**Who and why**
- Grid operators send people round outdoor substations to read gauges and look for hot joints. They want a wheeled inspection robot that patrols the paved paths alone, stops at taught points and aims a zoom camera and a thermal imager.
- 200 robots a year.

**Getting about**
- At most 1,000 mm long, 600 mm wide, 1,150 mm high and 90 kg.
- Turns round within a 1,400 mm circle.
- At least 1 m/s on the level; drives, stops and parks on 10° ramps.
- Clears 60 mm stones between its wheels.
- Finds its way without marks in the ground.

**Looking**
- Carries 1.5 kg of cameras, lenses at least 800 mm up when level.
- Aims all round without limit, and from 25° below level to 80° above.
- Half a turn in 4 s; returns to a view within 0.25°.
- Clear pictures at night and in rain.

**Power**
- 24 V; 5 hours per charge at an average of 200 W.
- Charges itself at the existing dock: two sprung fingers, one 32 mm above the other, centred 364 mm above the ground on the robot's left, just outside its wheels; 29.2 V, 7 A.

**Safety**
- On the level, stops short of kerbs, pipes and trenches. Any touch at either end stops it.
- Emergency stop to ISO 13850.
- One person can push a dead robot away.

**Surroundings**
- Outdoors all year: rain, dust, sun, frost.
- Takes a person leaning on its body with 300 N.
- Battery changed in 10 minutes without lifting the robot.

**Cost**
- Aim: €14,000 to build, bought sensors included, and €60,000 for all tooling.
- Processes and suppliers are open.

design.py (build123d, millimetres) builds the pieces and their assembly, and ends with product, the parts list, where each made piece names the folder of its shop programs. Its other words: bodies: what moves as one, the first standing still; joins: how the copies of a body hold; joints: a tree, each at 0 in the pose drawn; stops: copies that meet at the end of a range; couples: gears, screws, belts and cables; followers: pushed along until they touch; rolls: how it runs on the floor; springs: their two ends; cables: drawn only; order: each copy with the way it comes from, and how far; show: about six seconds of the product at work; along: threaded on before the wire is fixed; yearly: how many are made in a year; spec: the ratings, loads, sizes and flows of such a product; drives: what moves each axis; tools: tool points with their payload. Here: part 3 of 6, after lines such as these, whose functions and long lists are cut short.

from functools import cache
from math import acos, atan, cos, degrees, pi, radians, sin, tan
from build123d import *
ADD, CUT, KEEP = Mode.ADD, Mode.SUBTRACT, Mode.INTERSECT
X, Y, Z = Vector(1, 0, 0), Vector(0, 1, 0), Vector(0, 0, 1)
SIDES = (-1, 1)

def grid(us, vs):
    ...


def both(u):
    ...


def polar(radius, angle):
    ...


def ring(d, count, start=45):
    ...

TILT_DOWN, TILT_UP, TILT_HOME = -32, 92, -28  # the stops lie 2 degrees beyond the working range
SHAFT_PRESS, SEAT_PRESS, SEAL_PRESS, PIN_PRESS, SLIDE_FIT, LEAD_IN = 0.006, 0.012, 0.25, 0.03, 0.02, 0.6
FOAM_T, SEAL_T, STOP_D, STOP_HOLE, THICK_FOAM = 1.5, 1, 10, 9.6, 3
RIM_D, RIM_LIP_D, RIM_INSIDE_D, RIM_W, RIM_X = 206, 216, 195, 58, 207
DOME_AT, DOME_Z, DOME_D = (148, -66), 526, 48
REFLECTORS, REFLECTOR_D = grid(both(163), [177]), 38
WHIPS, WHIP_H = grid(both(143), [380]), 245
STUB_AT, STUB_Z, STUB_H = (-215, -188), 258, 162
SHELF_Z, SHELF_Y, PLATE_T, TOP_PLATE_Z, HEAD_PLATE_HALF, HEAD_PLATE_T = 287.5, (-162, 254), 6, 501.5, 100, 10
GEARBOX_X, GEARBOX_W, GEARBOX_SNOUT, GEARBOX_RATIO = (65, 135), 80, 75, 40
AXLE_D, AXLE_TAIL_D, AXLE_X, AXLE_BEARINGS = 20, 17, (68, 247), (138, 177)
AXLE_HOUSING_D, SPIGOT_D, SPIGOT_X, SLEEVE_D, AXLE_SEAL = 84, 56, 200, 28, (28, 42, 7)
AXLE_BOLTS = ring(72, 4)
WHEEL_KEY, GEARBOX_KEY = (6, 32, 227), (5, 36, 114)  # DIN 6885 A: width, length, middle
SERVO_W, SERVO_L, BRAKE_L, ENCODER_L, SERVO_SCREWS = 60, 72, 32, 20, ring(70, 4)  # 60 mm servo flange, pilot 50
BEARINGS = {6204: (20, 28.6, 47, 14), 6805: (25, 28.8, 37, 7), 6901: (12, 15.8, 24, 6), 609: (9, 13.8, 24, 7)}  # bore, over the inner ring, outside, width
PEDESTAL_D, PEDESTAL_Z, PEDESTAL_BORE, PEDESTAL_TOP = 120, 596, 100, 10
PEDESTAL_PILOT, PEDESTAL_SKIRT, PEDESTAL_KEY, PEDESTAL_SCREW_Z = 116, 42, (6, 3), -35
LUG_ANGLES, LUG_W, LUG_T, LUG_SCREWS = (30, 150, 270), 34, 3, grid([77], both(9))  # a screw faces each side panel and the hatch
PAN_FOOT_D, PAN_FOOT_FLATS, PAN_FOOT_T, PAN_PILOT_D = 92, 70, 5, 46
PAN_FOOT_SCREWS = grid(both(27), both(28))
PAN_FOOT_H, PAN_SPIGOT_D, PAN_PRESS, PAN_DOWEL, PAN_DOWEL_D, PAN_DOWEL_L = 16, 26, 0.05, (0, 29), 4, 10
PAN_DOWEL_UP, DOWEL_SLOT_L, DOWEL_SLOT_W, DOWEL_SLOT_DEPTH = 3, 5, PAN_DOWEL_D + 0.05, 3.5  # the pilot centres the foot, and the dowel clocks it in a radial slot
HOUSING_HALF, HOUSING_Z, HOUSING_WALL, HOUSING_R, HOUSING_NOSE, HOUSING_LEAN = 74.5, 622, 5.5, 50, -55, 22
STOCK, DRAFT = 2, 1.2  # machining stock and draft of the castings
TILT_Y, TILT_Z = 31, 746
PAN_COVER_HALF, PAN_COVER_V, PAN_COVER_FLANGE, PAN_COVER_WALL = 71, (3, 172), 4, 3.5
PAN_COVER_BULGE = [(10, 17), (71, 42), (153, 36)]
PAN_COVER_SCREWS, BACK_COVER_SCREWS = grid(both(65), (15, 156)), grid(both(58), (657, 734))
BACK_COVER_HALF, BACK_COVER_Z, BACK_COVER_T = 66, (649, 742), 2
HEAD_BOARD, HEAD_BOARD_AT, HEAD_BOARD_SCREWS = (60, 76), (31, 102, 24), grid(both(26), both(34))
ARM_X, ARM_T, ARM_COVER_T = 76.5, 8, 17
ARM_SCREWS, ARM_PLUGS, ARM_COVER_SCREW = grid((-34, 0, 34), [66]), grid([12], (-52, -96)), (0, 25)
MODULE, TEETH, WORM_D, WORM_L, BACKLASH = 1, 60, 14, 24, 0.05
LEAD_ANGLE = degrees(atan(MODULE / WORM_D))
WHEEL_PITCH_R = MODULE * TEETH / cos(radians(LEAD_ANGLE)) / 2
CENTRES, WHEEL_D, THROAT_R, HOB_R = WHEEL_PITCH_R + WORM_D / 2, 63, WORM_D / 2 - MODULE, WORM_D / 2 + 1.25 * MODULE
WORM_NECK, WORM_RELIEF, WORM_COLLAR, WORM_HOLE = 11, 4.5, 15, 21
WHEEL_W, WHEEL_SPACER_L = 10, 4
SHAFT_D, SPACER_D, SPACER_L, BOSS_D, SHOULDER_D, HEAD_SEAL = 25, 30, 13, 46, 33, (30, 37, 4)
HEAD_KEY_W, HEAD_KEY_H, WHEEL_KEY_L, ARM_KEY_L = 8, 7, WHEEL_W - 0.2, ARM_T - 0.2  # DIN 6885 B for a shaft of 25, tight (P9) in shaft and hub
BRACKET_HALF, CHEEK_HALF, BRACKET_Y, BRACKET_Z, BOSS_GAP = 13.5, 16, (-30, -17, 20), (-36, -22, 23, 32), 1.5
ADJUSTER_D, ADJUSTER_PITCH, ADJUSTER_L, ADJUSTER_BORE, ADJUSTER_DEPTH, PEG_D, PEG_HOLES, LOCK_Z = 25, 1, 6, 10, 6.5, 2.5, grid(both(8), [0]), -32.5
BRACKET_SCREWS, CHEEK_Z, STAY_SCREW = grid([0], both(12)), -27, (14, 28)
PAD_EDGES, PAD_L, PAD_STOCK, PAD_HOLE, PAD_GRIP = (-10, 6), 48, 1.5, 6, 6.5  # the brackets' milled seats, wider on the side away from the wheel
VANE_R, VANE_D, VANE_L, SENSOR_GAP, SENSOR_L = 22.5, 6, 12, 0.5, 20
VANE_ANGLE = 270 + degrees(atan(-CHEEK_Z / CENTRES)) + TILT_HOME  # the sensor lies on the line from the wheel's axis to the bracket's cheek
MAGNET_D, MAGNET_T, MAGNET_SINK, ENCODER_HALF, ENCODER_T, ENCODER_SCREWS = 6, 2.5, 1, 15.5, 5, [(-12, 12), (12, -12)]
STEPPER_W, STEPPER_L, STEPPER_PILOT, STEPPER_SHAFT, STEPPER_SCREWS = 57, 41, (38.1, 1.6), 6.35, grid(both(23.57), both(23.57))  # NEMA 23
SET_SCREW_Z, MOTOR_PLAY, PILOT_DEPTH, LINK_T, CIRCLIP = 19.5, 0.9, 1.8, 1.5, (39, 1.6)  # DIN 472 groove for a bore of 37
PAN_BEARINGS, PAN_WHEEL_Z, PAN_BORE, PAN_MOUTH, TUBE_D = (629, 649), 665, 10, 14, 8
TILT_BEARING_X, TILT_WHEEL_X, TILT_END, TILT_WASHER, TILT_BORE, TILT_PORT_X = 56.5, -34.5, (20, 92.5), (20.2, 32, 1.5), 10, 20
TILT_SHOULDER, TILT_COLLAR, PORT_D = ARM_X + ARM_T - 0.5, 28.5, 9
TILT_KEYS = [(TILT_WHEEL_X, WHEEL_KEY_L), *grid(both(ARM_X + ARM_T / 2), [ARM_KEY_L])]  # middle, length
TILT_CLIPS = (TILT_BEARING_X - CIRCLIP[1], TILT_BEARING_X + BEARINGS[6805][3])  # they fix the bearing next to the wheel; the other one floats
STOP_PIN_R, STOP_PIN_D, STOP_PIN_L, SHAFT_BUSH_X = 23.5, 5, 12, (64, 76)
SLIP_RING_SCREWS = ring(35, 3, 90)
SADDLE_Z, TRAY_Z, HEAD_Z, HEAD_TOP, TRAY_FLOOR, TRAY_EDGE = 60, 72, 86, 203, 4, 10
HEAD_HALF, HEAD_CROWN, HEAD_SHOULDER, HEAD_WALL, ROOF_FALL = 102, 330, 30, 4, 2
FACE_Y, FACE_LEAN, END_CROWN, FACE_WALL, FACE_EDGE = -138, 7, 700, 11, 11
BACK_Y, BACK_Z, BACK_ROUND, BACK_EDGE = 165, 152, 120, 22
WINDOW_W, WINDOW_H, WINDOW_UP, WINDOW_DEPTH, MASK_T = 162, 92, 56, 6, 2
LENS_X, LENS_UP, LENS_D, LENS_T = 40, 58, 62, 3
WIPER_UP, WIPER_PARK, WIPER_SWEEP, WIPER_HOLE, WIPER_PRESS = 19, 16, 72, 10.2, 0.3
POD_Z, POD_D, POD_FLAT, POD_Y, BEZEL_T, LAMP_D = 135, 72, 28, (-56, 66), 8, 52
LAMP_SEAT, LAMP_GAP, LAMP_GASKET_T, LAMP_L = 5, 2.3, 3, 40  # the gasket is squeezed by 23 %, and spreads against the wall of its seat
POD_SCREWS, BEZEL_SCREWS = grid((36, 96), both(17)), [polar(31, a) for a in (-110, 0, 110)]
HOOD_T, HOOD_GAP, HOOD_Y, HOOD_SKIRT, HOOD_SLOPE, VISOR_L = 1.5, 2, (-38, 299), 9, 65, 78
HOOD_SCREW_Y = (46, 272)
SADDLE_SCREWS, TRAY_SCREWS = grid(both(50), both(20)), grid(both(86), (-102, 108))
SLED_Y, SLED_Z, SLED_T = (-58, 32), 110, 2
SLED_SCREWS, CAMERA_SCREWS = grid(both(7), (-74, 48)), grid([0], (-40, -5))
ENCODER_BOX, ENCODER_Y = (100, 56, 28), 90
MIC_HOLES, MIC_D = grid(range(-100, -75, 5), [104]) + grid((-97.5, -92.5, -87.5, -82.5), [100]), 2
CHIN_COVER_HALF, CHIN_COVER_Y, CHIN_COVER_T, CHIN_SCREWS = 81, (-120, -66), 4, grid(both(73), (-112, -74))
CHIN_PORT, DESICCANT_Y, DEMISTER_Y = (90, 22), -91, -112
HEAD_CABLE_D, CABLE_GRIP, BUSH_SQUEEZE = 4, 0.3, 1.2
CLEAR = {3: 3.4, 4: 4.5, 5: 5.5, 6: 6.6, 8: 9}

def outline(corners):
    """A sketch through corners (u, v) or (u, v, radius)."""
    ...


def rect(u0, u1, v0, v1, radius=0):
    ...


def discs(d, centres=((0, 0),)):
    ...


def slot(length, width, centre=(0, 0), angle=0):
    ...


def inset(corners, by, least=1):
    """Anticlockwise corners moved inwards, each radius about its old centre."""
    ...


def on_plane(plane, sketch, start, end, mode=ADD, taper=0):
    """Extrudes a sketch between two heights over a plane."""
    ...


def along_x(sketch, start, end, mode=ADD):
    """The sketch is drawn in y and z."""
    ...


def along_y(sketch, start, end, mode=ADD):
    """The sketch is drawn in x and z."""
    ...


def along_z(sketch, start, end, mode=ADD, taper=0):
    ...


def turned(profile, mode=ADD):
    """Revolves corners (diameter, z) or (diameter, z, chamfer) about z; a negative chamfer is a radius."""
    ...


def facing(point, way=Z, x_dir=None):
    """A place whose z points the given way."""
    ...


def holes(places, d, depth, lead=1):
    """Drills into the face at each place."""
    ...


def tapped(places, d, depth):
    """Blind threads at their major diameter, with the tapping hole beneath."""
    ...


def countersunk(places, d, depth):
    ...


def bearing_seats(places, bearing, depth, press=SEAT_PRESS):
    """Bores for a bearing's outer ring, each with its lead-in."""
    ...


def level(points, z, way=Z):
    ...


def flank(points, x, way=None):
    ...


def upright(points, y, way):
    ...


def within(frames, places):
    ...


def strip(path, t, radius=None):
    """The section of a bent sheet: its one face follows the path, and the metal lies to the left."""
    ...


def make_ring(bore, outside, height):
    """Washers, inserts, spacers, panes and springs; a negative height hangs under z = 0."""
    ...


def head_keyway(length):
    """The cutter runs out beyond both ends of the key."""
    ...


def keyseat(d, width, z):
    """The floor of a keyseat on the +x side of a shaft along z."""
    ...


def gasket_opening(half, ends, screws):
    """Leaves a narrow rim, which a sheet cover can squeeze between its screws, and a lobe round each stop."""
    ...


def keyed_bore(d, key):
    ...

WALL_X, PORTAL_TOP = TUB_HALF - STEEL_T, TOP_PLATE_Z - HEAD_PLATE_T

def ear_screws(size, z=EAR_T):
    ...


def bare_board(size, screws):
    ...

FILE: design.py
def make_whip_antenna():
    coils = [corner for z in (112, 184) for corner in ((2.5, z), (5.5, z + 3), (5.5, z + 15), (2.5, z + 18))]
    with BuildPart() as whip:
        turned([(0, 34), (10, 34), (10, 24), (19, 24), (16, 46), (10, 50), (8, 64), (2.5, 70), *coils, (2.5, WHIP_H - 10), (5, WHIP_H - 10), (5, WHIP_H, -2), (0, WHIP_H)])
    return whip.part


def make_stub_antenna():
    with BuildPart() as stub:
        turned([(0, -11), (8, -11), (8, 0), (12, 0), (12, 40), (6, 82), (5, STUB_H - 10), (7, STUB_H - 8), (7, STUB_H, -2), (0, STUB_H)])
    return stub.part


def make_status_lamp():
    with BuildPart() as base:
        turned([(0, -13), (22, -13), (22, 0), (DOME_D, 0), (DOME_D, 4), (0, 4)])
    return base.part


def make_status_dome():
    with BuildPart() as dome:
        turned([(0, 4), (DOME_D - 2, 4), (DOME_D - 2, 27, -21), (0, 27)])
    return dome.part


def make_reflector():
    with BuildPart() as reflector:
        turned([(0, -12), (5, -12), (5, 0), (REFLECTOR_D, 0), (REFLECTOR_D, 5, -3), (0, 5)])
    return reflector.part


def make_panel_control(front):
    with BuildPart() as control:
        turned([(0, -36), (20, -36), (20, -14), (22, -14), (22, 0), (30, 0), (30, 4), *front])
    return control.part


# ---------------------------------------------------------------- wheel drives: z runs outwards along the axle, x to the motor

CROWN_X = sum(GEARBOX_X) / 2 + 12.05
SERVO = facing((GEARBOX_SNOUT, 0, sum(GEARBOX_X) / 2), X)


def make_axle_housing():
    _, _, seat, width = BEARINGS[6204]
    start, shoulder, seal = GEARBOX_X[1], AXLE_BEARINGS[1] + width, SPIGOT_X - AXLE_SEAL[2]
    with BuildPart() as housing:
        turned([(seat, start, 0.5), (AXLE_HOUSING_D, start, 1), (AXLE_HOUSING_D, WALL_X, 1), (SPIGOT_D, WALL_X), (SPIGOT_D, SPIGOT_X, 1),
                (AXLE_SEAL[1], SPIGOT_X, 0.5), (AXLE_SEAL[1], seal), (39, seal), (39, shoulder), (seat, shoulder)])
        tapped(level(AXLE_BOLTS, WALL_X) + level(AXLE_BOLTS, start, -Z), 6, 15)
    return housing.part


def make_axle_spacer():
    _, _, seat, width = BEARINGS[6204]
    with BuildPart() as spacer:
        length = AXLE_BEARINGS[1] - AXLE_BEARINGS[0] - width
        turned([(41, 0), (seat - 0.3, 0, 0.5), (seat - 0.3, length, 0.5), (41, length)])
    return spacer.part


def make_stub_axle():
    (start, end), (first, second), seat = AXLE_X, AXLE_BEARINGS, AXLE_D + SHAFT_PRESS
    width = BEARINGS[6204][3]
    with BuildPart() as axle:
        turned([(0, start), (AXLE_TAIL_D, start, 1), (AXLE_TAIL_D, first + 0.5), (seat, first + 0.5, 0.5), (seat, first + width), (25, first + width), (25, second), (seat, second),
                (seat, end, 1), (0, end)])
        for d, (width, length, z) in ((AXLE_D, WHEEL_KEY), (AXLE_TAIL_D, GEARBOX_KEY)):
            on_plane(Plane(keyseat(d, width, z)), slot(length, width), 0, width, CUT)
        tapped([facing((0, 0, start), -Z), facing((0, 0, end))], 8, 18)
    return axle.part


def make_seal_sleeve():
    with BuildPart() as sleeve:
        length = RIM_X - AXLE_BEARINGS[1] - BEARINGS[6204][3]
        turned([(AXLE_D + 0.05, 0, 0.5), (SLEEVE_D, 0, 1), (SLEEVE_D, length, 1), (AXLE_D + 0.05, length, 0.5)])
    return sleeve.part


def make_gearbox():
    with BuildPart() as case:
        along_z(rect(*both(GEARBOX_W / 2), *both(GEARBOX_W / 2), 10), *GEARBOX_X)
        on_plane(Plane(SERVO), rect(*both(SERVO_W / 2), *both(SERVO_W / 2), 4), GEARBOX_W / 2 - GEARBOX_SNOUT - 1, 0)
        turned([(40, GEARBOX_X[1]), (BEARINGS[6204][2], GEARBOX_X[1]), (BEARINGS[6204][2], AXLE_BEARINGS[0], 0.5), (40, AXLE_BEARINGS[0])])
        along_z(discs(SLEEVE_D + 0.1), *GEARBOX_X, CUT)
        along_z(discs(34), GEARBOX_X[0], GEARBOX_X[0] + 1, CUT)
        along_z(discs(CLEAR[6], AXLE_BOLTS), *GEARBOX_X, CUT)
        holes([SERVO], 50, 3.5)
        holes([SERVO], 20, 5)
        holes([SERVO * Pos(0, 0, -4.9)], 24.1, GEARBOX_SNOUT - 19, 0)
        along_z(discs(60.2), CROWN_X - 0.1, CROWN_X + 10.1, CUT)
        holes(within([SERVO], level(SERVO_SCREWS, 0)), 5, 12)
    return case.part


def make_gearbox_output():
    with BuildPart() as sleeve:
        along_z(discs(SLEEVE_D), GEARBOX_X[0], AXLE_BEARINGS[0])
        along_z(discs(60), CROWN_X, CROWN_X + 10)
        along_z(keyed_bore(AXLE_TAIL_D, GEARBOX_KEY[0]), GEARBOX_X[0], AXLE_BEARINGS[0], CUT)
    return sleeve.part


def make_gearbox_input():
    with BuildPart() as pinion:
        turned([(0, 14.2 - GEARBOX_SNOUT), (24, 14.2 - GEARBOX_SNOUT), (24, -5), (0, -5)])
        along_z(keyed_bore(14, 5), -31, -5, CUT)
    return pinion.part


def make_drive_motor():
    with BuildPart() as motor:
        along_z(rect(*both(SERVO_W / 2), *both(SERVO_W / 2), 4), 0, SERVO_L)
        along_z(discs(50), -3, 0)
        along_z(discs(CLEAR[5], SERVO_SCREWS), 0, 7, CUT)
        along_z(discs(20, ring(80, 4)), 7, SERVO_L, CUT)
        turned([(0, -3), (14.1, -3), (14.1, 9.9), (31, 9.9), (31, SERVO_L - 9.9), (14.1, SERVO_L - 9.9), (14.1, SERVO_L), (0, SERVO_L)], CUT)
    return motor.part


def make_drive_rotor():
    end = SERVO_L + BRAKE_L + ENCODER_L - 6
    with BuildPart() as rotor:
        turned([(0, -30), (14, -30, 0.5), (14, 10), (30, 10), (30, SERVO_L - 10), (14, SERVO_L - 10), (14, end), (0, end)])
        on_plane(Plane(keyseat(14, 5, -18)), slot(20, 5), 0, 5)
    return rotor.part


def make_drive_encoder():
    with BuildPart() as encoder:
        turned([(14.1, 0), (52, 0), (52, ENCODER_L, -3), (0, ENCODER_L), (0, ENCODER_L - 5), (14.1, ENCODER_L - 5)])
    return encoder.part


# ---------------------------------------------------------------- worm drives

END_BEARING_Z, WORM_START, WORM_END = BRACKET_Z[1] - BEARINGS[609][3], BRACKET_Z[0] + 3, BRACKET_Z[2] + BEARINGS[6901][3]


def worm_blank():
    far, near, tip, relief = BRACKET_Z[1], WORM_END - BEARINGS[6901][3], WORM_D + 2 * MODULE, WORM_L / 2 + WORM_RELIEF
    start, small, large = WORM_START, BEARINGS[609][0] + SHAFT_PRESS, BEARINGS[6901][0] + SHAFT_PRESS
    with BuildPart() as blank:
        turned([(0, start), (small, start, 0.5), (small, far), (WORM_NECK, far), (WORM_NECK, -WORM_L / 2), (tip, -WORM_L / 2, 1), (tip, WORM_L / 2), (WORM_NECK, WORM_L / 2),
                (WORM_NECK, relief), (WORM_COLLAR, relief), (WORM_COLLAR, near), (large, near), (large, WORM_END, 0.5), (0, WORM_END)])
    return blank.part


def make_worm():
    lead, tip, root = pi * MODULE, WORM_D / 2 + 1.3 * MODULE, WORM_D / 2 - 1.25 * MODULE
    gap = [(r, way * (lead / 4 + (r - WORM_D / 2) * tan(radians(20)))) for r, way in ((root, -1), (tip, -1), (tip, 1), (root, 1))]
    with BuildPart() as groove:
        sweep(Plane.XZ * outline(gap), Edge.make_helix(lead, lead, WORM_D / 2), is_frenet=True)
    with BuildPart() as worm:
        add(worm_blank())
        for turn in range(-5, 5):
            add(Pos(0, 0, turn * lead) * groove.part, mode=CUT)
        holes(level([(0, 0)], WORM_END), STEPPER_SHAFT, 20)
        chamfer(worm.faces().sort_by(Axis.Z)[-1].inner_wires()[0].edges(), 0.5)
        holes(level([(0, 0)], WORM_START, -Z), MAGNET_D + 0.1, MAGNET_SINK)
        holes([facing((0, WORM_COLLAR / 2, SET_SCREW_Z), Y)], 4, WORM_COLLAR / 2)
    return worm.part


def wheel_blank():
    """Its rim is hollowed to a throat, which wraps the worm."""
    face, bore = WHEEL_W / 2, SHAFT_D + SLIDE_FIT
    with BuildPart() as blank:
        turned([(bore, -face, 0.3), (WHEEL_D, -face), (WHEEL_D, face), (bore, face, 0.3)])
        revolve(Plane.XZ * discs(2 * THROAT_R, [(CENTRES, 0)]), Axis.Z, mode=CUT)
    return blank.part


def tooth_gap(z):
    """What a hob of the worm's size, fed in radially, cuts so far from the wheel's middle."""
    pitch, pressure, shift = WHEEL_PITCH_R, atan(tan(radians(20)) / cos(radians(LEAD_ANGLE))), HOB_R - (HOB_R**2 - z**2) ** 0.5
    radii, twist = [pitch + shift + k * 1.25 * MODULE for k in (-1, 0, 1)], z * tan(radians(LEAD_ANGLE)) / pitch

    def flank_at(r, way):
        roll = acos(pitch * cos(pressure) / r)
        half = pi / TEETH / 2 + (BACKLASH / 2 - shift * tan(pressure)) / pitch - tan(pressure) + pressure + tan(roll) - roll
        return polar(r, 180 / TEETH + degrees(twist + way * half))

    with BuildSketch() as gap:
        with BuildLine():
            for way in SIDES:
                ThreePointArc(*[flank_at(r, way) for r in radii])
            for r in radii[::2]:
                Line(flank_at(r, -1), flank_at(r, 1))
        make_face()
    return Pos(0, 0, z) * gap.sketch


def make_worm_wheel():
    with BuildPart() as gap:
        loft([tooth_gap(k * (WHEEL_W + 0.2) / 6) for k in range(-3, 4)])
    with BuildPart() as wheel:
        add(wheel_blank())
        with PolarLocations(0, TEETH):
            add(gap.part, mode=CUT)
        along_z(keyed_bore(SHAFT_D, HEAD_KEY_W), *both(WHEEL_W), CUT)
        holes(level([polar(VANE_R, VANE_ANGLE)], WHEEL_W / 2), VANE_D - PIN_PRESS, WHEEL_W)
    return wheel.part


def wheel_notches():
    return [rect(side * 14.5, side * 40, -9.5, VANE_L + 1.5, 4.5) for side in SIDES]

def make_worm_bracket():
    """The worm slides in from the far end with both bearings, until the first meets the shoulder behind the motor's seat"""
    (foot, base, cheek), (far, inner, plate, face) = BRACKET_Y, BRACKET_Z
    side = [(CHEEK_HALF, far), (CHEEK_HALF, inner - 5.5), (BRACKET_HALF, inner - 1, 10.5), (BRACKET_HALF, plate)]
    with BuildPart() as bracket:
        along_y(outline(side + [(-c[0], *c[1:]) for c in side[::-1]]), foot, cheek)
        along_x(rect(base, cheek, inner, plate), *both(CHEEK_HALF), CUT)
        along_z(rect(*both(STEPPER_W / 2), foot, STEPPER_W / 2), plate, face)
        fillet([e for e in bracket.edges().filter_by(Axis.Y) if abs(abs(e.center().X) - BRACKET_HALF) + abs(e.center().Z - plate) < 0.01], 10.5)
        along_y(discs(BOSS_D + 2 * BOSS_GAP, grid(both(CENTRES), [0])), foot, base, CUT)
        for notch in wheel_notches():
            along_z(notch, plate, face, CUT)
        holes(level([(0, 0)], face), STEPPER_PILOT[0] + MOTOR_PLAY, PILOT_DEPTH)  # the motor centres itself by its shaft before its screws are tightened
        along_z(discs(WORM_HOLE), plate, face, CUT)
        bearing_seats(level([(0, 0)], plate, -Z), 6901, WORM_END - plate, -SLIDE_FIT)
        along_z(discs(BEARINGS[609][2] + SLIDE_FIT), far, inner, CUT)
        holes(level([(0, 0)], far, -Z), ADJUSTER_D, ADJUSTER_DEPTH)
        along_z(discs(4, STEPPER_SCREWS), plate - 1, face, CUT)
        along_y(discs(5, BRACKET_SCREWS), foot, base, CUT)
        tapped(upright([(0, CHEEK_Z)], cheek, Y) + upright([STAY_SCREW], STEPPER_W / 2, Y), 3, 5.5)
        along_y(discs(3, [(0, LOCK_Z)]), 0, cheek, CUT)
        tapped(level(ENCODER_SCREWS, far, -Z), 3, 6.5)
    return bracket.part


def make_worm_adjuster():
    """A pin spanner turns it against the end bearing's outer ring until the worm has no end float, and a set screw locks it"""
    with BuildPart() as adjuster:
        turned([(ADJUSTER_BORE, -ADJUSTER_L), (ADJUSTER_D, -ADJUSTER_L), (ADJUSTER_D, -1.3), (23.4, -0.5), (23.4, 0), (20.6, 0), (20.6, -0.8), (ADJUSTER_BORE, -0.8)])
        along_z(discs(PEG_D, PEG_HOLES), -ADJUSTER_L, 0, CUT)
    return adjuster.part


def make_stepper():
    with BuildPart() as motor:
        along_z(rect(*both(STEPPER_W / 2 - 0.3), *both(STEPPER_W / 2 - 0.3), 4), 0, STEPPER_L)
        turned([(19, -STEPPER_PILOT[1]), (STEPPER_PILOT[0] - 0.04, -STEPPER_PILOT[1], 0.3), (STEPPER_PILOT[0] - 0.04, 0), (19, 0)])
        along_z(discs(5, STEPPER_SCREWS), 0, 5, CUT)
        along_z(discs(22, ring(78, 4)), 5, STEPPER_L, CUT)
        turned([(0, 0), (STEPPER_SHAFT + 0.1, 0), (STEPPER_SHAFT + 0.1, 7.9), (31, 7.9), (31, STEPPER_L - 7.9), (0, STEPPER_L - 7.9)], CUT)
    return motor.part


def make_stepper_rotor():
    with BuildPart() as rotor:
        turned([(0, -20.6), (STEPPER_SHAFT, -20.6, 0.4), (STEPPER_SHAFT, 8), (30, 8), (30, STEPPER_L - 8), (0, STEPPER_L - 8)])
        along_z(rect(-4, 4, STEPPER_SHAFT / 2 - 0.5, 4), -21, -5, CUT)
    return rotor.part


SENSOR_REACH = (CENTRES**2 + CHEEK_Z**2) ** 0.5 - VANE_R
STAY_REACH = ((CENTRES - STAY_SCREW[0]) ** 2 + STAY_SCREW[1] ** 2) ** 0.5


def flat_link(reach, eye):
    with BuildPart() as link:
        along_z(slot(reach + 11, 11, (reach / 2, 0)), 0, LINK_T)
        holes(level([(0, 0)], LINK_T), CLEAR[3], LINK_T)
        holes(level([(reach, 0)], LINK_T), eye, LINK_T)
    return link.part


def make_sensor_arm():
    return flat_link(SENSOR_REACH, 5.2)


def make_tube_stay():
    return flat_link(STAY_REACH, TUBE_D + 0.2)


def make_home_sensor():
    """Threaded all along: two nuts set its gap to the vane pin"""
    return make_ring(0, 5, SENSOR_L)


def make_worm_encoder():
    with BuildPart() as encoder:
        along_z(rect(*both(ENCODER_HALF), *both(ENCODER_HALF), 3), 0, ENCODER_T)
        along_z(discs(CLEAR[3], [(x, -y) for x, y in ENCODER_SCREWS]), 0, ENCODER_T, CUT)
    return encoder.part


# ---------------------------------------------------------------- pan unit

FRONT = Plane(facing((0, HOUSING_NOSE, HOUSING_Z), (0, *polar(1, 180 - HOUSING_LEAN))))  # u across, v up the front cover's seat
HOUSING_BACK = TILT_Y + HOUSING_R
PAN_PILOT_Z, PAN_NUT_Z = PEDESTAL_Z - 3, PAN_WHEEL_Z + WHEEL_W / 2
PAN_SLEEVE_Z, PAN_TOP = PAN_BEARINGS[0] - SPACER_L, PAN_NUT_Z + 7
PAN_KEYSEAT = keyseat(SHAFT_D, HEAD_KEY_W, PAN_WHEEL_Z)
WORMS = [facing((CENTRES, 0, PAN_WHEEL_Z), Y, -X), facing((TILT_WHEEL_X, TILT_Y, TILT_Z - CENTRES), -Y, -Z)]
# Each bracket slides in its screws' wide holes until the teeth have 0.05 of play, and is set so again when they wear
DRIVE_SCREWS = within(WORMS, upright(BRACKET_SCREWS, BRACKET_Y[0] - PAD_GRIP, -Y))
STOP_PIN = tuple(a + b for a, b in zip((TILT_Y, TILT_Z), polar(STOP_PIN_R, 270 - (TILT_DOWN + TILT_UP) / 2)))
LUGS = [Rot(0, 0, angle) for angle in LUG_ANGLES]
PEDESTAL_SCREWS = within(LUGS, flank([(0, PEDESTAL_SCREW_Z)], PEDESTAL_PILOT / 2))
TUBE_Z = (PAN_PILOT_Z + 11, PAN_WHEEL_Z + STEPPER_W / 2 + 3)


def pedestal_keyway():
    return slot(PEDESTAL_SKIRT + 10, PEDESTAL_KEY[0], (0, -PEDESTAL_SKIRT / 2), 90)


def make_pedestal():
    """Its skirt passes through the head plate, whose tongue clocks it."""
    height, skirt = PEDESTAL_Z - TOP_PLATE_Z, -PEDESTAL_SKIRT
    with BuildPart() as pedestal:
        turned([(PEDESTAL_BORE, skirt, 0.5), (PEDESTAL_PILOT, skirt, 1), (PEDESTAL_PILOT, 0), (PEDESTAL_D, 0), (PEDESTAL_D, height, 1.5), (PAN_PILOT_D, height, 0.5),
                (PAN_PILOT_D, height - PEDESTAL_TOP), (PEDESTAL_BORE, height - PEDESTAL_TOP)])
        along_y(pedestal_keyway(), PEDESTAL_PILOT / 2 - PEDESTAL_KEY[1], PEDESTAL_D, CUT)
        holes(level(PAN_FOOT_SCREWS, height), 5, PEDESTAL_TOP)
        holes(level([PAN_DOWEL], height), PAN_DOWEL_D - PIN_PRESS, PEDESTAL_TOP)
        holes(PEDESTAL_SCREWS, 6, 10)
    return pedestal.part


def make_pedestal_lug():
    inner, top = PEDESTAL_PILOT / 2, -HEAD_PLATE_T
    with BuildPart() as lug:
        along_y(strip([(LUG_SCREWS[0][0] + 9, top), (inner, top), (inner, PEDESTAL_SCREW_Z - 10)], LUG_T), *both(LUG_W / 2))
        holes(level(LUG_SCREWS, top), CLEAR[5] + 0.5, LUG_T)
        holes(flank([(0, PEDESTAL_SCREW_Z)], inner + LUG_T), CLEAR[6], LUG_T)
    return lug.part


def open_keyway():
    return Pos(7) * head_keyway(WHEEL_KEY_L + 14)


def dowel_slot():
    return slot(DOWEL_SLOT_L, DOWEL_SLOT_W, PAN_DOWEL, 90)


def make_pan_foot():
    flange, top, pilot, bore = PEDESTAL_Z + PAN_FOOT_T, PEDESTAL_Z + PAN_FOOT_H, PAN_PILOT_D - 0.05, PAN_SPIGOT_D
    with BuildPart() as foot:
        turned([(bore, PAN_PILOT_Z), (pilot, PAN_PILOT_Z, 0.5), (pilot, PEDESTAL_Z), (PAN_FOOT_D, PEDESTAL_Z), (PAN_FOOT_D, flange, 0.5), (62, flange), (48, top - 2), (34, top),
                (bore, top, 0.5)])
        along_z(rect(*both(PAN_FOOT_FLATS / 2), *both(PAN_FOOT_D)), PAN_PILOT_Z, top, KEEP)
        holes(level(PAN_FOOT_SCREWS, flange), CLEAR[5], PAN_FOOT_T)
        along_z(dowel_slot(), PEDESTAL_Z, PEDESTAL_Z + DOWEL_SLOT_DEPTH, CUT)
        tapped(level(SLIP_RING_SCREWS, PAN_PILOT_Z, -Z), 3, 7)
    return foot.part


def make_pan_shaft():
    """Its ground spigot is pressed into the foot. The seal runs on a stainless sleeve that is bonded on above the painted collar."""
    start, shoulder, spigot = PAN_PILOT_Z + 1, PEDESTAL_Z + PAN_FOOT_H, PAN_SPIGOT_D + PAN_PRESS
    with BuildPart() as shaft:
        turned([(PAN_MOUTH, start), (spigot, start, 0.5), (spigot, shoulder), (SPACER_D, shoulder), (SPACER_D, PAN_SLEEVE_Z), (SHAFT_D, PAN_SLEEVE_Z),
                (SHAFT_D, PAN_TOP, 1), (PAN_BORE, PAN_TOP), (PAN_BORE, PAN_SLEEVE_Z + 0.3 * (PAN_MOUTH - PAN_BORE)), (PAN_MOUTH, PAN_SLEEVE_Z)])
        on_plane(Plane(PAN_KEYSEAT), open_keyway(), 0, HEAD_KEY_H, CUT)
    return shaft.part


def make_slip_ring():
    with BuildPart() as capsule:
        turned([(0, -34), (22, -34), (22, -2.5), (44, -2.5), (44, 0), (7.1, 0), (7.1, -3.9), (16.1, -3.9), (16.1, -30.1), (0, -30.1)])
        holes(level(SLIP_RING_SCREWS, 0), CLEAR[3], 2.5)
    return capsule.part


def make_slip_ring_rotor():
    with BuildPart() as rotor:
        turned([(0, -30), (16, -30), (16, -4), (7, -4), (7, 10, 0.5), (0, 10)])
    return rotor.part


def make_coupling_sleeve():
    """Stretched over the rotor's stub and the tube, it turns the rotor and takes up their offset"""
    with BuildPart() as sleeve:
        turned([(6.7, 2), (10.5, 2), (11.5, 11), (11.5, 20), (TUBE_D - 0.3, 20), (TUBE_D - 0.3, 11), (6.7, 10)])
    return sleeve.part


def make_wire_tube():
    with BuildPart() as tube:
        along_z(discs(TUBE_D), 0, TUBE_Z[1] - TUBE_Z[0])
        along_z(discs(TUBE_D - 1), 0, TUBE_Z[1] - TUBE_Z[0], CUT)
    return tube.part


def make_bearing_spacer():
    with BuildPart() as spacer:
        turned([(SHAFT_D + 0.05, 0, 0.3), (SPACER_D, 0, 0.7), (SPACER_D, SPACER_L, 0.7), (SHAFT_D + 0.05, SPACER_L, 0.3)])
    return spacer.part


def make_wheel_spacer():  # under each worm wheel, over the keyseat's run-out
    return make_ring(SHAFT_D + 0.05, TILT_COLLAR, WHEEL_SPACER_L)


def housing_profile(front=0, by=0):
    """The side view, with so much more metal on the front."""
    low, top, back = HOUSING_Z + by, TILT_Z + HOUSING_R - by, HOUSING_BACK - by
    nose = lambda z: HOUSING_NOSE + (z - HOUSING_Z) * tan(radians(HOUSING_LEAN)) - front / cos(radians(HOUSING_LEAN))
    heel = 14 - 0.7 * by
    return outline([(nose(low), low, 5), (back - heel, low, 6), (back, low + heel, 6), (back, top, HOUSING_R - by), (nose(top), top, 5)])


def front_opening():
    half = [(50, 12, 6), (66, 34, 6), (66, 140, 6), (48, 167.5, 6)]
    return outline(half + [(-u, v, r) for u, v, r in half[::-1]])


def back_opening():
    return rect(*both(BACK_COVER_HALF - 16), BACK_COVER_Z[0] + 10, BACK_COVER_Z[1] - 10, 8)


@cache
def housing_form():
    """The casting's outside, parted in the centre plane."""
    with BuildPart() as form:
        on_plane(Plane.YZ, housing_profile(STOCK + 1), 0, HOUSING_HALF, taper=DRAFT)
        fillet(form.faces().sort_by(Axis.X)[-1].edges(), 2.5)
        on_plane(Plane.YZ, rect(HOUSING_BACK - 10, HOUSING_BACK + STOCK + 1, BACK_COVER_Z[0] - 2, BACK_COVER_Z[1] + 2), 0, BACK_COVER_HALF + 1, taper=DRAFT)
        mirror(about=Plane.YZ)
    return form.part


def pad(k, by=0):
    """The plane of a worm bracket's seat, and its outline."""
    return Plane(WORMS[k] * facing((0, BRACKET_Y[0], 0), Y, -X * SIDES[k])), rect(PAD_EDGES[0] - by, PAD_EDGES[1] + by, *both(PAD_L / 2 + by), 5)


@cache
def housing_room():
    side, boss = HOUSING_HALF - HOUSING_WALL + 1, TILT_CLIPS[0] - 3
    with BuildPart() as room:
        along_x(housing_profile(-7, HOUSING_WALL), *both(side))
        fillet([e for e in room.edges() if abs(e.center().X) > 1], 2.5)
        along_z(discs(BOSS_D), HOUSING_Z, PAN_BEARINGS[1] + 9.5, CUT)
        for way in SIDES:
            along_x(discs(BOSS_D - 1, [(TILT_Y, TILT_Z)]), way * boss, way * HOUSING_HALF, CUT)
            along_x(discs(STOP_PIN_D + 8, [STOP_PIN]), way * (side - 4.5), way * HOUSING_HALF, CUT)
        for k in (0, 1):
            on_plane(*pad(k, 3), -12, -2, CUT)
            on_plane(*pad(k), -2, PAD_STOCK, CUT)
    return room.part


def make_pan_housing():
    with BuildPart() as housing:
        add(housing_form())
        add(housing_room(), mode=CUT)
        on_plane(FRONT, front_opening(), -8, 5, CUT)
        along_y(back_opening(), HOUSING_BACK - 10, HOUSING_BACK + 5, CUT)
        on_plane(FRONT, rect(*both(100), -20, 220), 0, 10, CUT)
        along_y(rect(*both(100), HOUSING_Z, 820), HOUSING_BACK, HOUSING_BACK + 10, CUT)
        along_z(discs(SHOULDER_D), HOUSING_Z, PAN_WHEEL_Z, CUT)
        bearing_seats(level([(0, 0)], HOUSING_Z, -Z), 6805, PAN_BEARINGS[1] + BEARINGS[6805][3] - HOUSING_Z)
        along_z(discs(CIRCLIP[0]), PAN_BEARINGS[0] - CIRCLIP[1], PAN_BEARINGS[0], CUT)
        for x in both(HOUSING_HALF):
            bearing_seats(flank([(TILT_Y, TILT_Z)], x), 6805, HOUSING_HALF, -SLIDE_FIT)
            holes(flank([STOP_PIN], x), STOP_PIN_D - PIN_PRESS, STOP_PIN_L / 2)
        for x in TILT_CLIPS:
            along_x(discs(CIRCLIP[0], [(TILT_Y, TILT_Z)]), -x - CIRCLIP[1], -x, CUT)
        for k in (0, 1):
            on_plane(*pad(k, 0.5), 0, PAD_STOCK + 1, CUT)
        holes(DRIVE_SCREWS, PAD_HOLE, PAD_GRIP)
        holes(DRIVE_SCREWS, 12, 0, 8)
        holes(within([FRONT.location], level(PAN_COVER_SCREWS, 0)) + upright(BACK_COVER_SCREWS, HOUSING_BACK, Y), 4, 8)
    return housing.part


def pan_cover_outline(stock=0):
    return rect(*both(HOUSING_HALF - 1 + stock), PAN_COVER_V[0] - stock, PAN_COVER_V[1] + stock, 8 + stock)


@cache
def pan_cover_form(by):
    """The bulge of the front cover, over its seat at z = 0."""
    low, high = PAN_COVER_V[0] + 3, PAN_COVER_V[1] - 6
    with BuildPart() as form:
        along_x(outline(inset([(low - 1, -20), (high + 4, -20), *[(v, w, 7) for v, w in PAN_COVER_BULGE[::-1]]], by)), *both(100))
        along_y(outline(inset([(-PAN_COVER_HALF - 1, -20), (PAN_COVER_HALF + 1, -20), (PAN_COVER_HALF - 2, 60), (2 - PAN_COVER_HALF, 60)], by)), -10, 200, KEEP)
        fillet([e for e in form.edges() if abs(e.center().X) > 1 and e.center().Z > -10], 6.5 - by)
        for u, v in PAN_COVER_SCREWS:
            middle = (u + 12 * (1 if u > 0 else -1), v + 12 * (1 if v > 80 else -1))
            along_z(Pos(middle) * rect(*both(17 + by), *both(17 + by), 5 + by), -20, 60, CUT, -2.5)
    return form.part


def pan_cover_casting(stock):
    bosses = [(HEAD_BOARD_AT[0] + u, HEAD_BOARD_AT[1] + v) for u, v in HEAD_BOARD_SCREWS]
    with BuildPart() as room:
        add(pan_cover_form(PAN_COVER_WALL))
        for boss in bosses:
            along_z(discs(7, [boss]), HEAD_BOARD_AT[2], 50, CUT, -4)
    with BuildPart() as outside:
        add(pan_cover_form(0))
        along_z(rect(*both(100), -20, 200), -30, -stock, CUT)
        along_z(pan_cover_outline(stock), -stock, PAN_COVER_FLANGE, taper=stock)
    return outside.part, room.part


def make_pan_cover():
    outside, room = pan_cover_casting(0)
    with BuildPart() as cover:
        add(outside)
        add(room, mode=CUT)
        holes(level(PAN_COVER_SCREWS, PAN_COVER_FLANGE), CLEAR[4], PAN_COVER_FLANGE)
        tapped(within([Pos(HEAD_BOARD_AT)], level(HEAD_BOARD_SCREWS, 0, -Z)), 3, 6)
    return cover.part


def make_pan_gasket():
    with BuildPart() as gasket:
        along_z(pan_cover_outline(), 0, FOAM_T)
        along_z(front_opening(), 0, FOAM_T, CUT)
        along_z(discs(STOP_HOLE, PAN_COVER_SCREWS), 0, FOAM_T, CUT)
    return gasket.part


def back_plate(t, hole):
    with BuildPart() as plate:
        along_y(rect(*both(BACK_COVER_HALF), *BACK_COVER_Z, 6), 0, t)
        along_y(discs(hole, BACK_COVER_SCREWS), 0, t, CUT)
    return plate.part


def make_back_cover():
    return back_plate(BACK_COVER_T, CLEAR[4])


def make_back_gasket():
    with BuildPart() as gasket:
        add(back_plate(FOAM_T, STOP_HOLE))
        along_y(gasket_opening(BACK_COVER_HALF, BACK_COVER_Z, BACK_COVER_SCREWS), 0, FOAM_T, CUT)
    return gasket.part


def make_pan_tilt_board():
    return bare_board(HEAD_BOARD, HEAD_BOARD_SCREWS)


# ---------------------------------------------------------------- tilt shaft and arms

def double_d(d, flats):
    with BuildSketch() as sketch:
        Circle(d / 2)
        Rectangle(flats, d + 1, mode=KEEP)
    return sketch.sketch


def make_tilt_shaft():
    """z runs along the tilt axis to the robot's left, x backwards"""
    (d, end), shoulder, wheel = TILT_END, TILT_SHOULDER, TILT_WHEEL_X + WHEEL_W / 2
    with BuildPart() as shaft:
        turned([(0, -end), (d, -end, 0.8), (d, -shoulder), (SHAFT_D, -shoulder, 0.5), (SHAFT_D, wheel), (TILT_COLLAR, wheel), (TILT_COLLAR, TILT_BEARING_X), (SHAFT_D, TILT_BEARING_X),
                (SHAFT_D, shoulder, 0.5), (d, shoulder), (d, end, 0.8), (TILT_BORE, end, 1), (TILT_BORE, TILT_PORT_X - 8), (0, TILT_PORT_X - 8)])
        for z, length in TILT_KEYS:
            on_plane(Plane(keyseat(SHAFT_D, HEAD_KEY_W, z)), head_keyway(length), 0, HEAD_KEY_H, CUT)
        holes([facing((TILT_COLLAR / 2, 0, TILT_PORT_X), X)], PORT_D, TILT_COLLAR / 2)
    return shaft.part


def arm_blank(bore):
    """Under its cover, the ends of a curved slot meet the housing's stop pin."""
    play = 0.4
    swing = TILT_UP - TILT_DOWN - 2 * degrees(play / STOP_PIN_R)
    with BuildSketch() as track:
        SlotArc(Edge.make_circle(STOP_PIN_R, start_angle=270 - swing / 2, end_angle=270 + swing / 2), STOP_PIN_D + 2 * play)
    with BuildPart() as arm:
        along_x(outline([(-52, TRAY_Z, 2), (-46, -12, 60), (-16, -114, 16), (28, -114, 20), (47, -20, 80), (50, TRAY_Z, 2)]), *both(ARM_T / 2))
        along_x(discs(bore) + track.sketch, *both(ARM_T), CUT)
        for d, centres in ((CLEAR[5], ARM_SCREWS), (5, ARM_PLUGS), (4, [ARM_COVER_SCREW])):
            along_x(discs(d, centres), *both(ARM_T), CUT)
    return arm.part


def make_tilt_arm():
    """Bored and keyed to the shaft. Bore, keyway and both faces round them stay free of paint, so the nut clamps metal on metal."""
    bore = SHAFT_D + SLIDE_FIT
    with BuildPart() as arm:
        add(arm_blank(bore))
        chamfer([e for e in arm.edges().filter_by(GeomType.CIRCLE) if abs(e.radius - bore / 2) < 0.001], 0.3)
        along_x(keyed_bore(SHAFT_D, HEAD_KEY_W), *both(ARM_T), CUT)
    return arm.part


def make_arm_cover():
    """z points outwards from the arm, y up; the head's cable runs inside the left one."""
    corners = [(-13, -50, 14), (13, -50, 14), (54, HEAD_Z + 10), (-54, HEAD_Z + 10)]
    edge = HEAD_HALF - ARM_X - ARM_T
    with BuildPart() as cover:
        along_z(outline(corners), 0, ARM_COVER_T)
        fillet([e for e in cover.faces().sort_by(Axis.Z)[-1].edges() if e.center().Y < HEAD_Z], 4)
        along_z(outline(inset(corners, 2.5)), 0, ARM_COVER_T - 2.5, CUT)
        along_z(discs(11, [ARM_COVER_SCREW]), 0, ARM_COVER_T - 1)
        along_x(outline([(TRAY_Z - 0.4, -1), (TRAY_Z - 0.4, edge + 0.4, 10.4), (120, edge + 0.4), (120, -1)]), *both(60), CUT)
        along_x(rect(TRAY_Z + 4, 120, -1, 30), *both(60), CUT)
        holes(level([ARM_COVER_SCREW], ARM_COVER_T), CLEAR[4], ARM_COVER_T)
        holes(level([ARM_COVER_SCREW], ARM_COVER_T), 8, 4)
    return cover.part


def make_saddle():
    with BuildPart() as saddle:
        along_z(rect(*both(ARM_X), *both(44)), SADDLE_Z, TRAY_Z)
        along_z(discs(5, SADDLE_SCREWS), SADDLE_Z, TRAY_Z, CUT)
        tapped([place for x in both(ARM_X) for place in flank(ARM_SCREWS, x)], 5, 14)
    return saddle.part


# ---------------------------------------------------------------- camera head

FACE = Plane(facing((0, FACE_Y, HEAD_Z), (0, *polar(1, 180 + FACE_LEAN))))  # u across, v up the face
ROOF = Pos(0, FACE_Y, HEAD_TOP) * Rot(-ROOF_FALL, 0, 0)  # on the roof's crown, y along it
SHOULDER_ANGLE = 90 - degrees(acos((HEAD_HALF - HEAD_SHOULDER) / (HEAD_CROWN - HEAD_SHOULDER)))
SHOULDER = Vector(polar(HEAD_CROWN - HEAD_SHOULDER, 90 - SHOULDER_ANGLE)) - Y * HEAD_CROWN
PODS = [facing((side * (HEAD_HALF + POD_FLAT), POD_Y[0], POD_Z), -Y, X * side) for side in SIDES]
POD_L, POD_PORT = POD_Y[1] - POD_Y[0], 60
POD_WALL, POD_SEAT_T, POD_MOUTH_T, LAMP_BORE_L = 3.5, 6, 10, 30
CAMERA_UP, CABLE_PORT = 34, (90, 16)


def hood_screws(lift):
    """Square to the hood's skirts, so far above the shell's shoulders."""
    way = Vector(polar(1, 90 - HOOD_SLOPE))
    spot = SHOULDER + way * (HEAD_SHOULDER + lift)
    return [facing((side * spot.X, y, spot.Y), (side * way.X, 0, way.Y)) for side in SIDES for y in HOOD_SCREW_Y]


def pod_screws(x):
    return [facing((x, y, -back), -X) for back, y in POD_SCREWS]


@cache
def head_form(by):
    """Upright flanks under a crowned roof that falls to the rear, between two crowned ends."""
    with BuildSketch() as section:
        with Locations((0, -HEAD_CROWN)):
            Circle(HEAD_CROWN - by)
        add(rect(*both(HEAD_HALF - by), -130, 10), mode=KEEP)
        fillet(section.vertices().group_by(Axis.Y)[-1], HEAD_SHOULDER - by)
    with BuildPart() as form:
        on_plane(Plane(ROOF * Plane.XZ.location), section.sketch, -350, 50)
        on_plane(Plane(FACE.location * facing((0, 0, -END_CROWN), Y)), discs(2 * (END_CROWN - (FACE_WALL if by else 0))), *both(250), KEEP)
        back = Pos(0, BACK_Y - END_CROWN, BACK_Z) * Rot(0, 0, 60)
        revolve(back * (Plane.XZ * slot(800 - 2 * by, 2 * (BACK_ROUND - by), (END_CROWN - 400, 0)) & Plane.XZ * rect(200, 900, -200, 200)), Axis(back.position, Z), 60, mode=KEEP)
        for end, radius in ((0, FACE_EDGE), (-1, BACK_EDGE)):
            fillet([e for e in form.faces().sort_by(Axis.Y)[end].edges() if e.center().Z > HEAD_Z], radius - by)
    return form.part


@cache
def head_room():
    with BuildPart() as room:
        add(head_form(HEAD_WALL))
        for x, y in TRAY_SCREWS:
            along_z(slot(34, 14, (x * (1 + 10 / abs(x)), y)), 0, HEAD_Z + 8, CUT)
    return room.part


def window_outline(by=0):
    """An oval, with a peak rising to the wiper's spindle."""
    with BuildSketch() as window:
        add(slot(WINDOW_W - 2 * by, WINDOW_H - 2 * by, (0, WINDOW_UP)))
        add(outline(inset([(-23, 0), (23, 0), (0, 43, 5)], -by)), mode=CUT)
        fillet([v for v in window.vertices() if v.Y < 14 and abs(v.X) < 25], 6 - by)
    return window.sketch


def make_head_shell():
    lenses = grid(both(LENS_X), [LENS_UP])
    with BuildPart() as shell:
        add(head_form(0))
        along_z(rect(*both(200), *both(200)), 0, HEAD_Z, CUT)
        add(head_room(), mode=CUT)
        on_plane(FACE, window_outline(), -WINDOW_DEPTH, 1, CUT)
        on_plane(FACE, discs(LENS_D + 0.4, lenses), MASK_T - WINDOW_DEPTH - LENS_T, 0, CUT)
        on_plane(FACE, discs(LENS_D - 6, lenses), -FACE_WALL - 4, 0, CUT)
        on_plane(FACE, discs(WIPER_HOLE, [(0, WIPER_UP)]), -FACE_WALL - 1, 1, CUT)
        holes(level(TRAY_SCREWS, HEAD_Z, -Z), 4, 9)
        holes(within([ROOF], hood_screws(0)), 4, HEAD_WALL + 1)
        holes(within(PODS, pod_screws(-POD_FLAT - HEAD_WALL)), CLEAR[4], HEAD_WALL + 1)
        along_x(discs(8, [(POD_Y[0] + POD_PORT, POD_Z)]), *both(HEAD_HALF), CUT)
        holes(flank(MIC_HOLES, -HEAD_HALF), MIC_D, HEAD_WALL + 1)
    return shell.part


def tray_outline(by=0):
    tail = BACK_Y - BACK_ROUND + (BACK_ROUND**2 - (BACK_Z - HEAD_Z) ** 2) ** 0.5
    with BuildSketch() as plan:
        add(rect(*both(HEAD_HALF - by), *both(200)))
        for y in (FACE_Y + END_CROWN, tail - END_CROWN):
            add(discs(2 * (END_CROWN - by), [(0, y)]), mode=KEEP)
        for end, radius in ((0, FACE_EDGE), (-1, BACK_EDGE)):
            fillet(plan.vertices().group_by(Axis.Y)[end], radius + 1 - by)
    return plan.sketch


def tray_pocket():
    return rect(*both(HEAD_HALF - 24), FACE_Y + 17, BACK_Y - 38, 10)


def chin_port():
    return Pos(0, DESICCANT_Y) * rect(*both(CHIN_PORT[0] / 2), *both(CHIN_PORT[1] / 2), 7)


def chin_plate(t, hole):
    with BuildPart() as plate:
        along_z(rect(*both(CHIN_COVER_HALF), *CHIN_COVER_Y, 6), 0, t)
        along_z(discs(hole, CHIN_SCREWS), 0, t, CUT)
    return plate.part


def make_chin_cover():
    """Under the front of the head; the desiccant comes out with it."""
    return chin_plate(CHIN_COVER_T, CLEAR[4])


def make_chin_gasket():
    with BuildPart() as gasket:
        add(chin_plate(FOAM_T, STOP_HOLE))
        along_z(gasket_opening(CHIN_COVER_HALF, CHIN_COVER_Y, CHIN_SCREWS), 0, FOAM_T, CUT)
    return gasket.part


def make_head_tray():
    with BuildPart() as tray:
        along_z(tray_outline(), TRAY_Z, HEAD_Z - SEAL_T)
        fillet(tray.faces().sort_by(Axis.Z)[0].edges(), TRAY_EDGE)
        along_z(tray_pocket(), TRAY_Z + TRAY_FLOOR, HEAD_Z, CUT)
        along_z(chin_port(), TRAY_Z, HEAD_Z, CUT)
        for d, centres in ((CLEAR[4], TRAY_SCREWS), (CLEAR[5], SADDLE_SCREWS), (PORT_D, [CABLE_PORT]), (4, SLED_SCREWS + CHIN_SCREWS)):
            along_z(discs(d, centres), TRAY_Z, HEAD_Z, CUT)
        holes(within([Pos(0, ENCODER_Y, TRAY_Z + TRAY_FLOOR)], ear_screws(ENCODER_BOX, 0)), 4, TRAY_FLOOR)
    return tray.part


def make_head_gasket():
    with BuildPart() as gasket:
        along_z(tray_outline(0.5), 0, FOAM_T)
        for opening in (tray_pocket(), discs(STOP_HOLE, TRAY_SCREWS), discs(PORT_D + 4, [CABLE_PORT])):
            along_z(opening, 0, FOAM_T, CUT)
    return gasket.part


def make_cable_bush():
    bore = HEAD_CABLE_D - CABLE_GRIP
    with BuildPart() as bush:
        turned([(bore, 0.8), (12, 0.8), (12, 0), (PORT_D + BUSH_SQUEEZE / 2, 0), (PORT_D + BUSH_SQUEEZE / 2, -12.5, 0.6), (bore, -12.5)])
    return bush.part


def make_shaft_bush():  # seals the head's cable in the tilt shaft
    bore, (start, end) = HEAD_CABLE_D - CABLE_GRIP, SHAFT_BUSH_X
    with BuildPart() as bush:
        turned([(bore, start), (TILT_BORE + BUSH_SQUEEZE, start, 1), (TILT_BORE + BUSH_SQUEEZE, end), (bore, end)])
    return bush.part


def make_hood():
    """Rolled to the roof, with a visor that sweeps back to the skirts."""
    crown, shoulder, turn = HEAD_CROWN + HOOD_GAP, HEAD_SHOULDER + HOOD_GAP, HOOD_SLOPE - SHOULDER_ANGLE
    corner = SHOULDER + Vector(polar(shoulder / cos(radians(turn / 2)), 90 - SHOULDER_ANGLE - turn / 2))
    hem = SHOULDER + Vector(polar(shoulder, 90 - HOOD_SLOPE)) + Vector(polar(HOOD_SKIRT, -HOOD_SLOPE))
    ridge = crown / cos(radians(SHOULDER_ANGLE)) - HEAD_CROWN
    section = strip([(-hem.X, hem.Y), (-corner.X, corner.Y), (0, ridge), (corner.X, corner.Y), (hem.X, hem.Y)], HOOD_T, (shoulder - 8, crown - 12, shoulder - 8))
    inside = min(Wire.combine([e for e in section.edges() if abs(e.length - HOOD_T) > 0.01]), key=lambda wire: wire.length)
    stations = [(inside.position_at(k / 20), Z.cross(inside.tangent_at(k / 20)), HOOD_Y[0] + VISOR_L * abs(k / 10 - 1) ** 3.5) for k in range(21)]
    stations = [(2 * stations[0][0] - stations[1][0], stations[0][1], stations[0][2] + 28), *stations, (2 * stations[-1][0] - stations[-2][0], stations[-1][1], stations[-1][2] + 28)]
    rails = [Edge.make_spline([((p + n * lift).X, y, (p + n * lift).Y) for p, n, y in stations], parameters=list(range(23))) for lift in both(4)]
    with BuildPart() as blank:
        along_y(section, HOOD_Y[0] - 5, HOOD_Y[1])
        split(bisect_by=Face.make_surface_from_curves(*rails), keep=Keep.BOTH)
    with BuildPart() as hood:
        add(blank.solids().sort_by(SortBy.VOLUME)[-1])
        fillet([e for e in hood.edges().group_by(Axis.Y)[-1] if abs(e.length - HOOD_T) < 0.01], 6)
        holes(hood_screws(HOOD_GAP + HOOD_T), CLEAR[4], HOOD_T + 1)
    return hood.part


def make_window_mask():
    with BuildPart() as mask:
        along_z(window_outline(0.3), 0, MASK_T)
        along_z(discs(LENS_D + 0.6, grid(both(LENS_X), [LENS_UP])), 0, MASK_T, CUT)
    return mask.part


def pod_form(stock=0):
    """It is parted along its length, so its ends fall away from that plane."""
    half, fall = POD_D / 2 + 1, POD_D / 2 * tan(radians(DRAFT))
    side = [(0, -POD_L - fall), (half, -POD_L), (half, stock), (0, 1.5 * stock)]
    with BuildPart() as form:
        turned([(0, -POD_L - 1), (POD_D, -POD_L - 1, -10), (POD_D, 2 * STOCK), (0, 2 * STOCK)])
        along_x(outline(side + [(-y, z) for y, z in side[2:0:-1]]), *both(half), KEEP)
        along_z(outline([(-POD_FLAT - 1.5 * stock, 0), (-POD_FLAT - stock, POD_D / 2), (-POD_D, 0), (-POD_FLAT - stock, -POD_D / 2)]), *both(2 * POD_L), CUT)
    return form.part


def pod_room():
    bore = POD_D - 2 * POD_WALL
    with BuildPart() as room:
        turned([(0, POD_WALL - POD_L), (bore, POD_WALL - POD_L, POD_WALL - 10), (bore, -POD_MOUTH_T, -3), (0, -POD_MOUTH_T)])
        along_z(rect(-POD_D, POD_SEAT_T - POD_FLAT, *both(POD_D)), -POD_L, 0, CUT)
        fillet(room.faces().sort_by(Axis.X)[0].edges(), 2)
    return room.part

def make_lamp_pod():
    """z points forwards from the pod's mouth, x away from the head."""
    with BuildPart() as pod:
        add(pod_form())
        add(pod_room(), mode=CUT)
        holes([Pos()], LAMP_D + 0.2, LAMP_GAP + LAMP_SEAT)
        holes([Pos()], LAMP_D - 4, LAMP_BORE_L)
        holes(pod_screws(-POD_FLAT), 4, POD_SEAT_T + 1)
        tapped(level(BEZEL_SCREWS, 0), 3, 7)
        holes([facing((-POD_FLAT, 0, -POD_PORT), -X)], 8, POD_SEAT_T)
    return pod.part


def make_lamp_bezel():
    with BuildPart() as bezel:
        turned([(LAMP_D - 6, 0), (POD_D, 0, 0.5), (POD_D, BEZEL_T, -1.5), (LAMP_D - 6, BEZEL_T, 3)])
        along_z(rect(-POD_D, -POD_FLAT, *both(POD_D)), 0, BEZEL_T, CUT)
        countersunk(level(BEZEL_SCREWS, BEZEL_T), 3, BEZEL_T)
    return bezel.part


def make_lamp_gasket():
    return make_ring(LAMP_D - 6, LAMP_D, LAMP_GASKET_T)


def make_lamp():
    with BuildPart() as lamp:
        turned([(0, -LAMP_L), (24, -LAMP_L), (LAMP_D - 4.2, -24), (LAMP_D - 4.2, -LAMP_SEAT), (LAMP_D, -LAMP_SEAT), (LAMP_D, -3), (44, -3), (12, -20), (0, -20)])
    return lamp.part


def make_camera_sled():
    floor, top, (front, back) = TRAY_Z + TRAY_FLOOR, SLED_Z - SLED_T, SLED_Y
    with BuildPart() as sled:
        along_x(strip([(front - 20, floor), (front + SLED_T, floor), (front + SLED_T, top), (back - SLED_T, top), (back - SLED_T, floor), (back + 20, floor)], SLED_T), *both(70))
        along_z(discs(CLEAR[4], SLED_SCREWS + [(x, y) for x in both(LENS_X) for _, y in CAMERA_SCREWS]), floor, SLED_Z, CUT)
    return sled.part


def make_camera(body_y, lens_d):
    with BuildPart() as camera:
        along_y(rect(*both(26), 0, 2 * CAMERA_UP, 4), *body_y)
        along_y(discs(lens_d, [(0, CAMERA_UP)]), FACE_Y + 16, body_y[0])
        along_y(discs(lens_d - 6, [(0, CAMERA_UP)]), FACE_Y + 16, FACE_Y + 19, CUT)
        holes(level(CAMERA_SCREWS, 0, -Z), 4, 8)
    return camera.part


def make_wiper_motor():
    with BuildPart() as motor:
        turned([(0, -58), (25, -58), (25, -FACE_WALL - 0.1), (10, -FACE_WALL - 0.1), (10, 6), (6.1, 6), (6.1, -14.9), (16, -14.9), (16, -20.1), (0, -20.1)])
    return motor.part
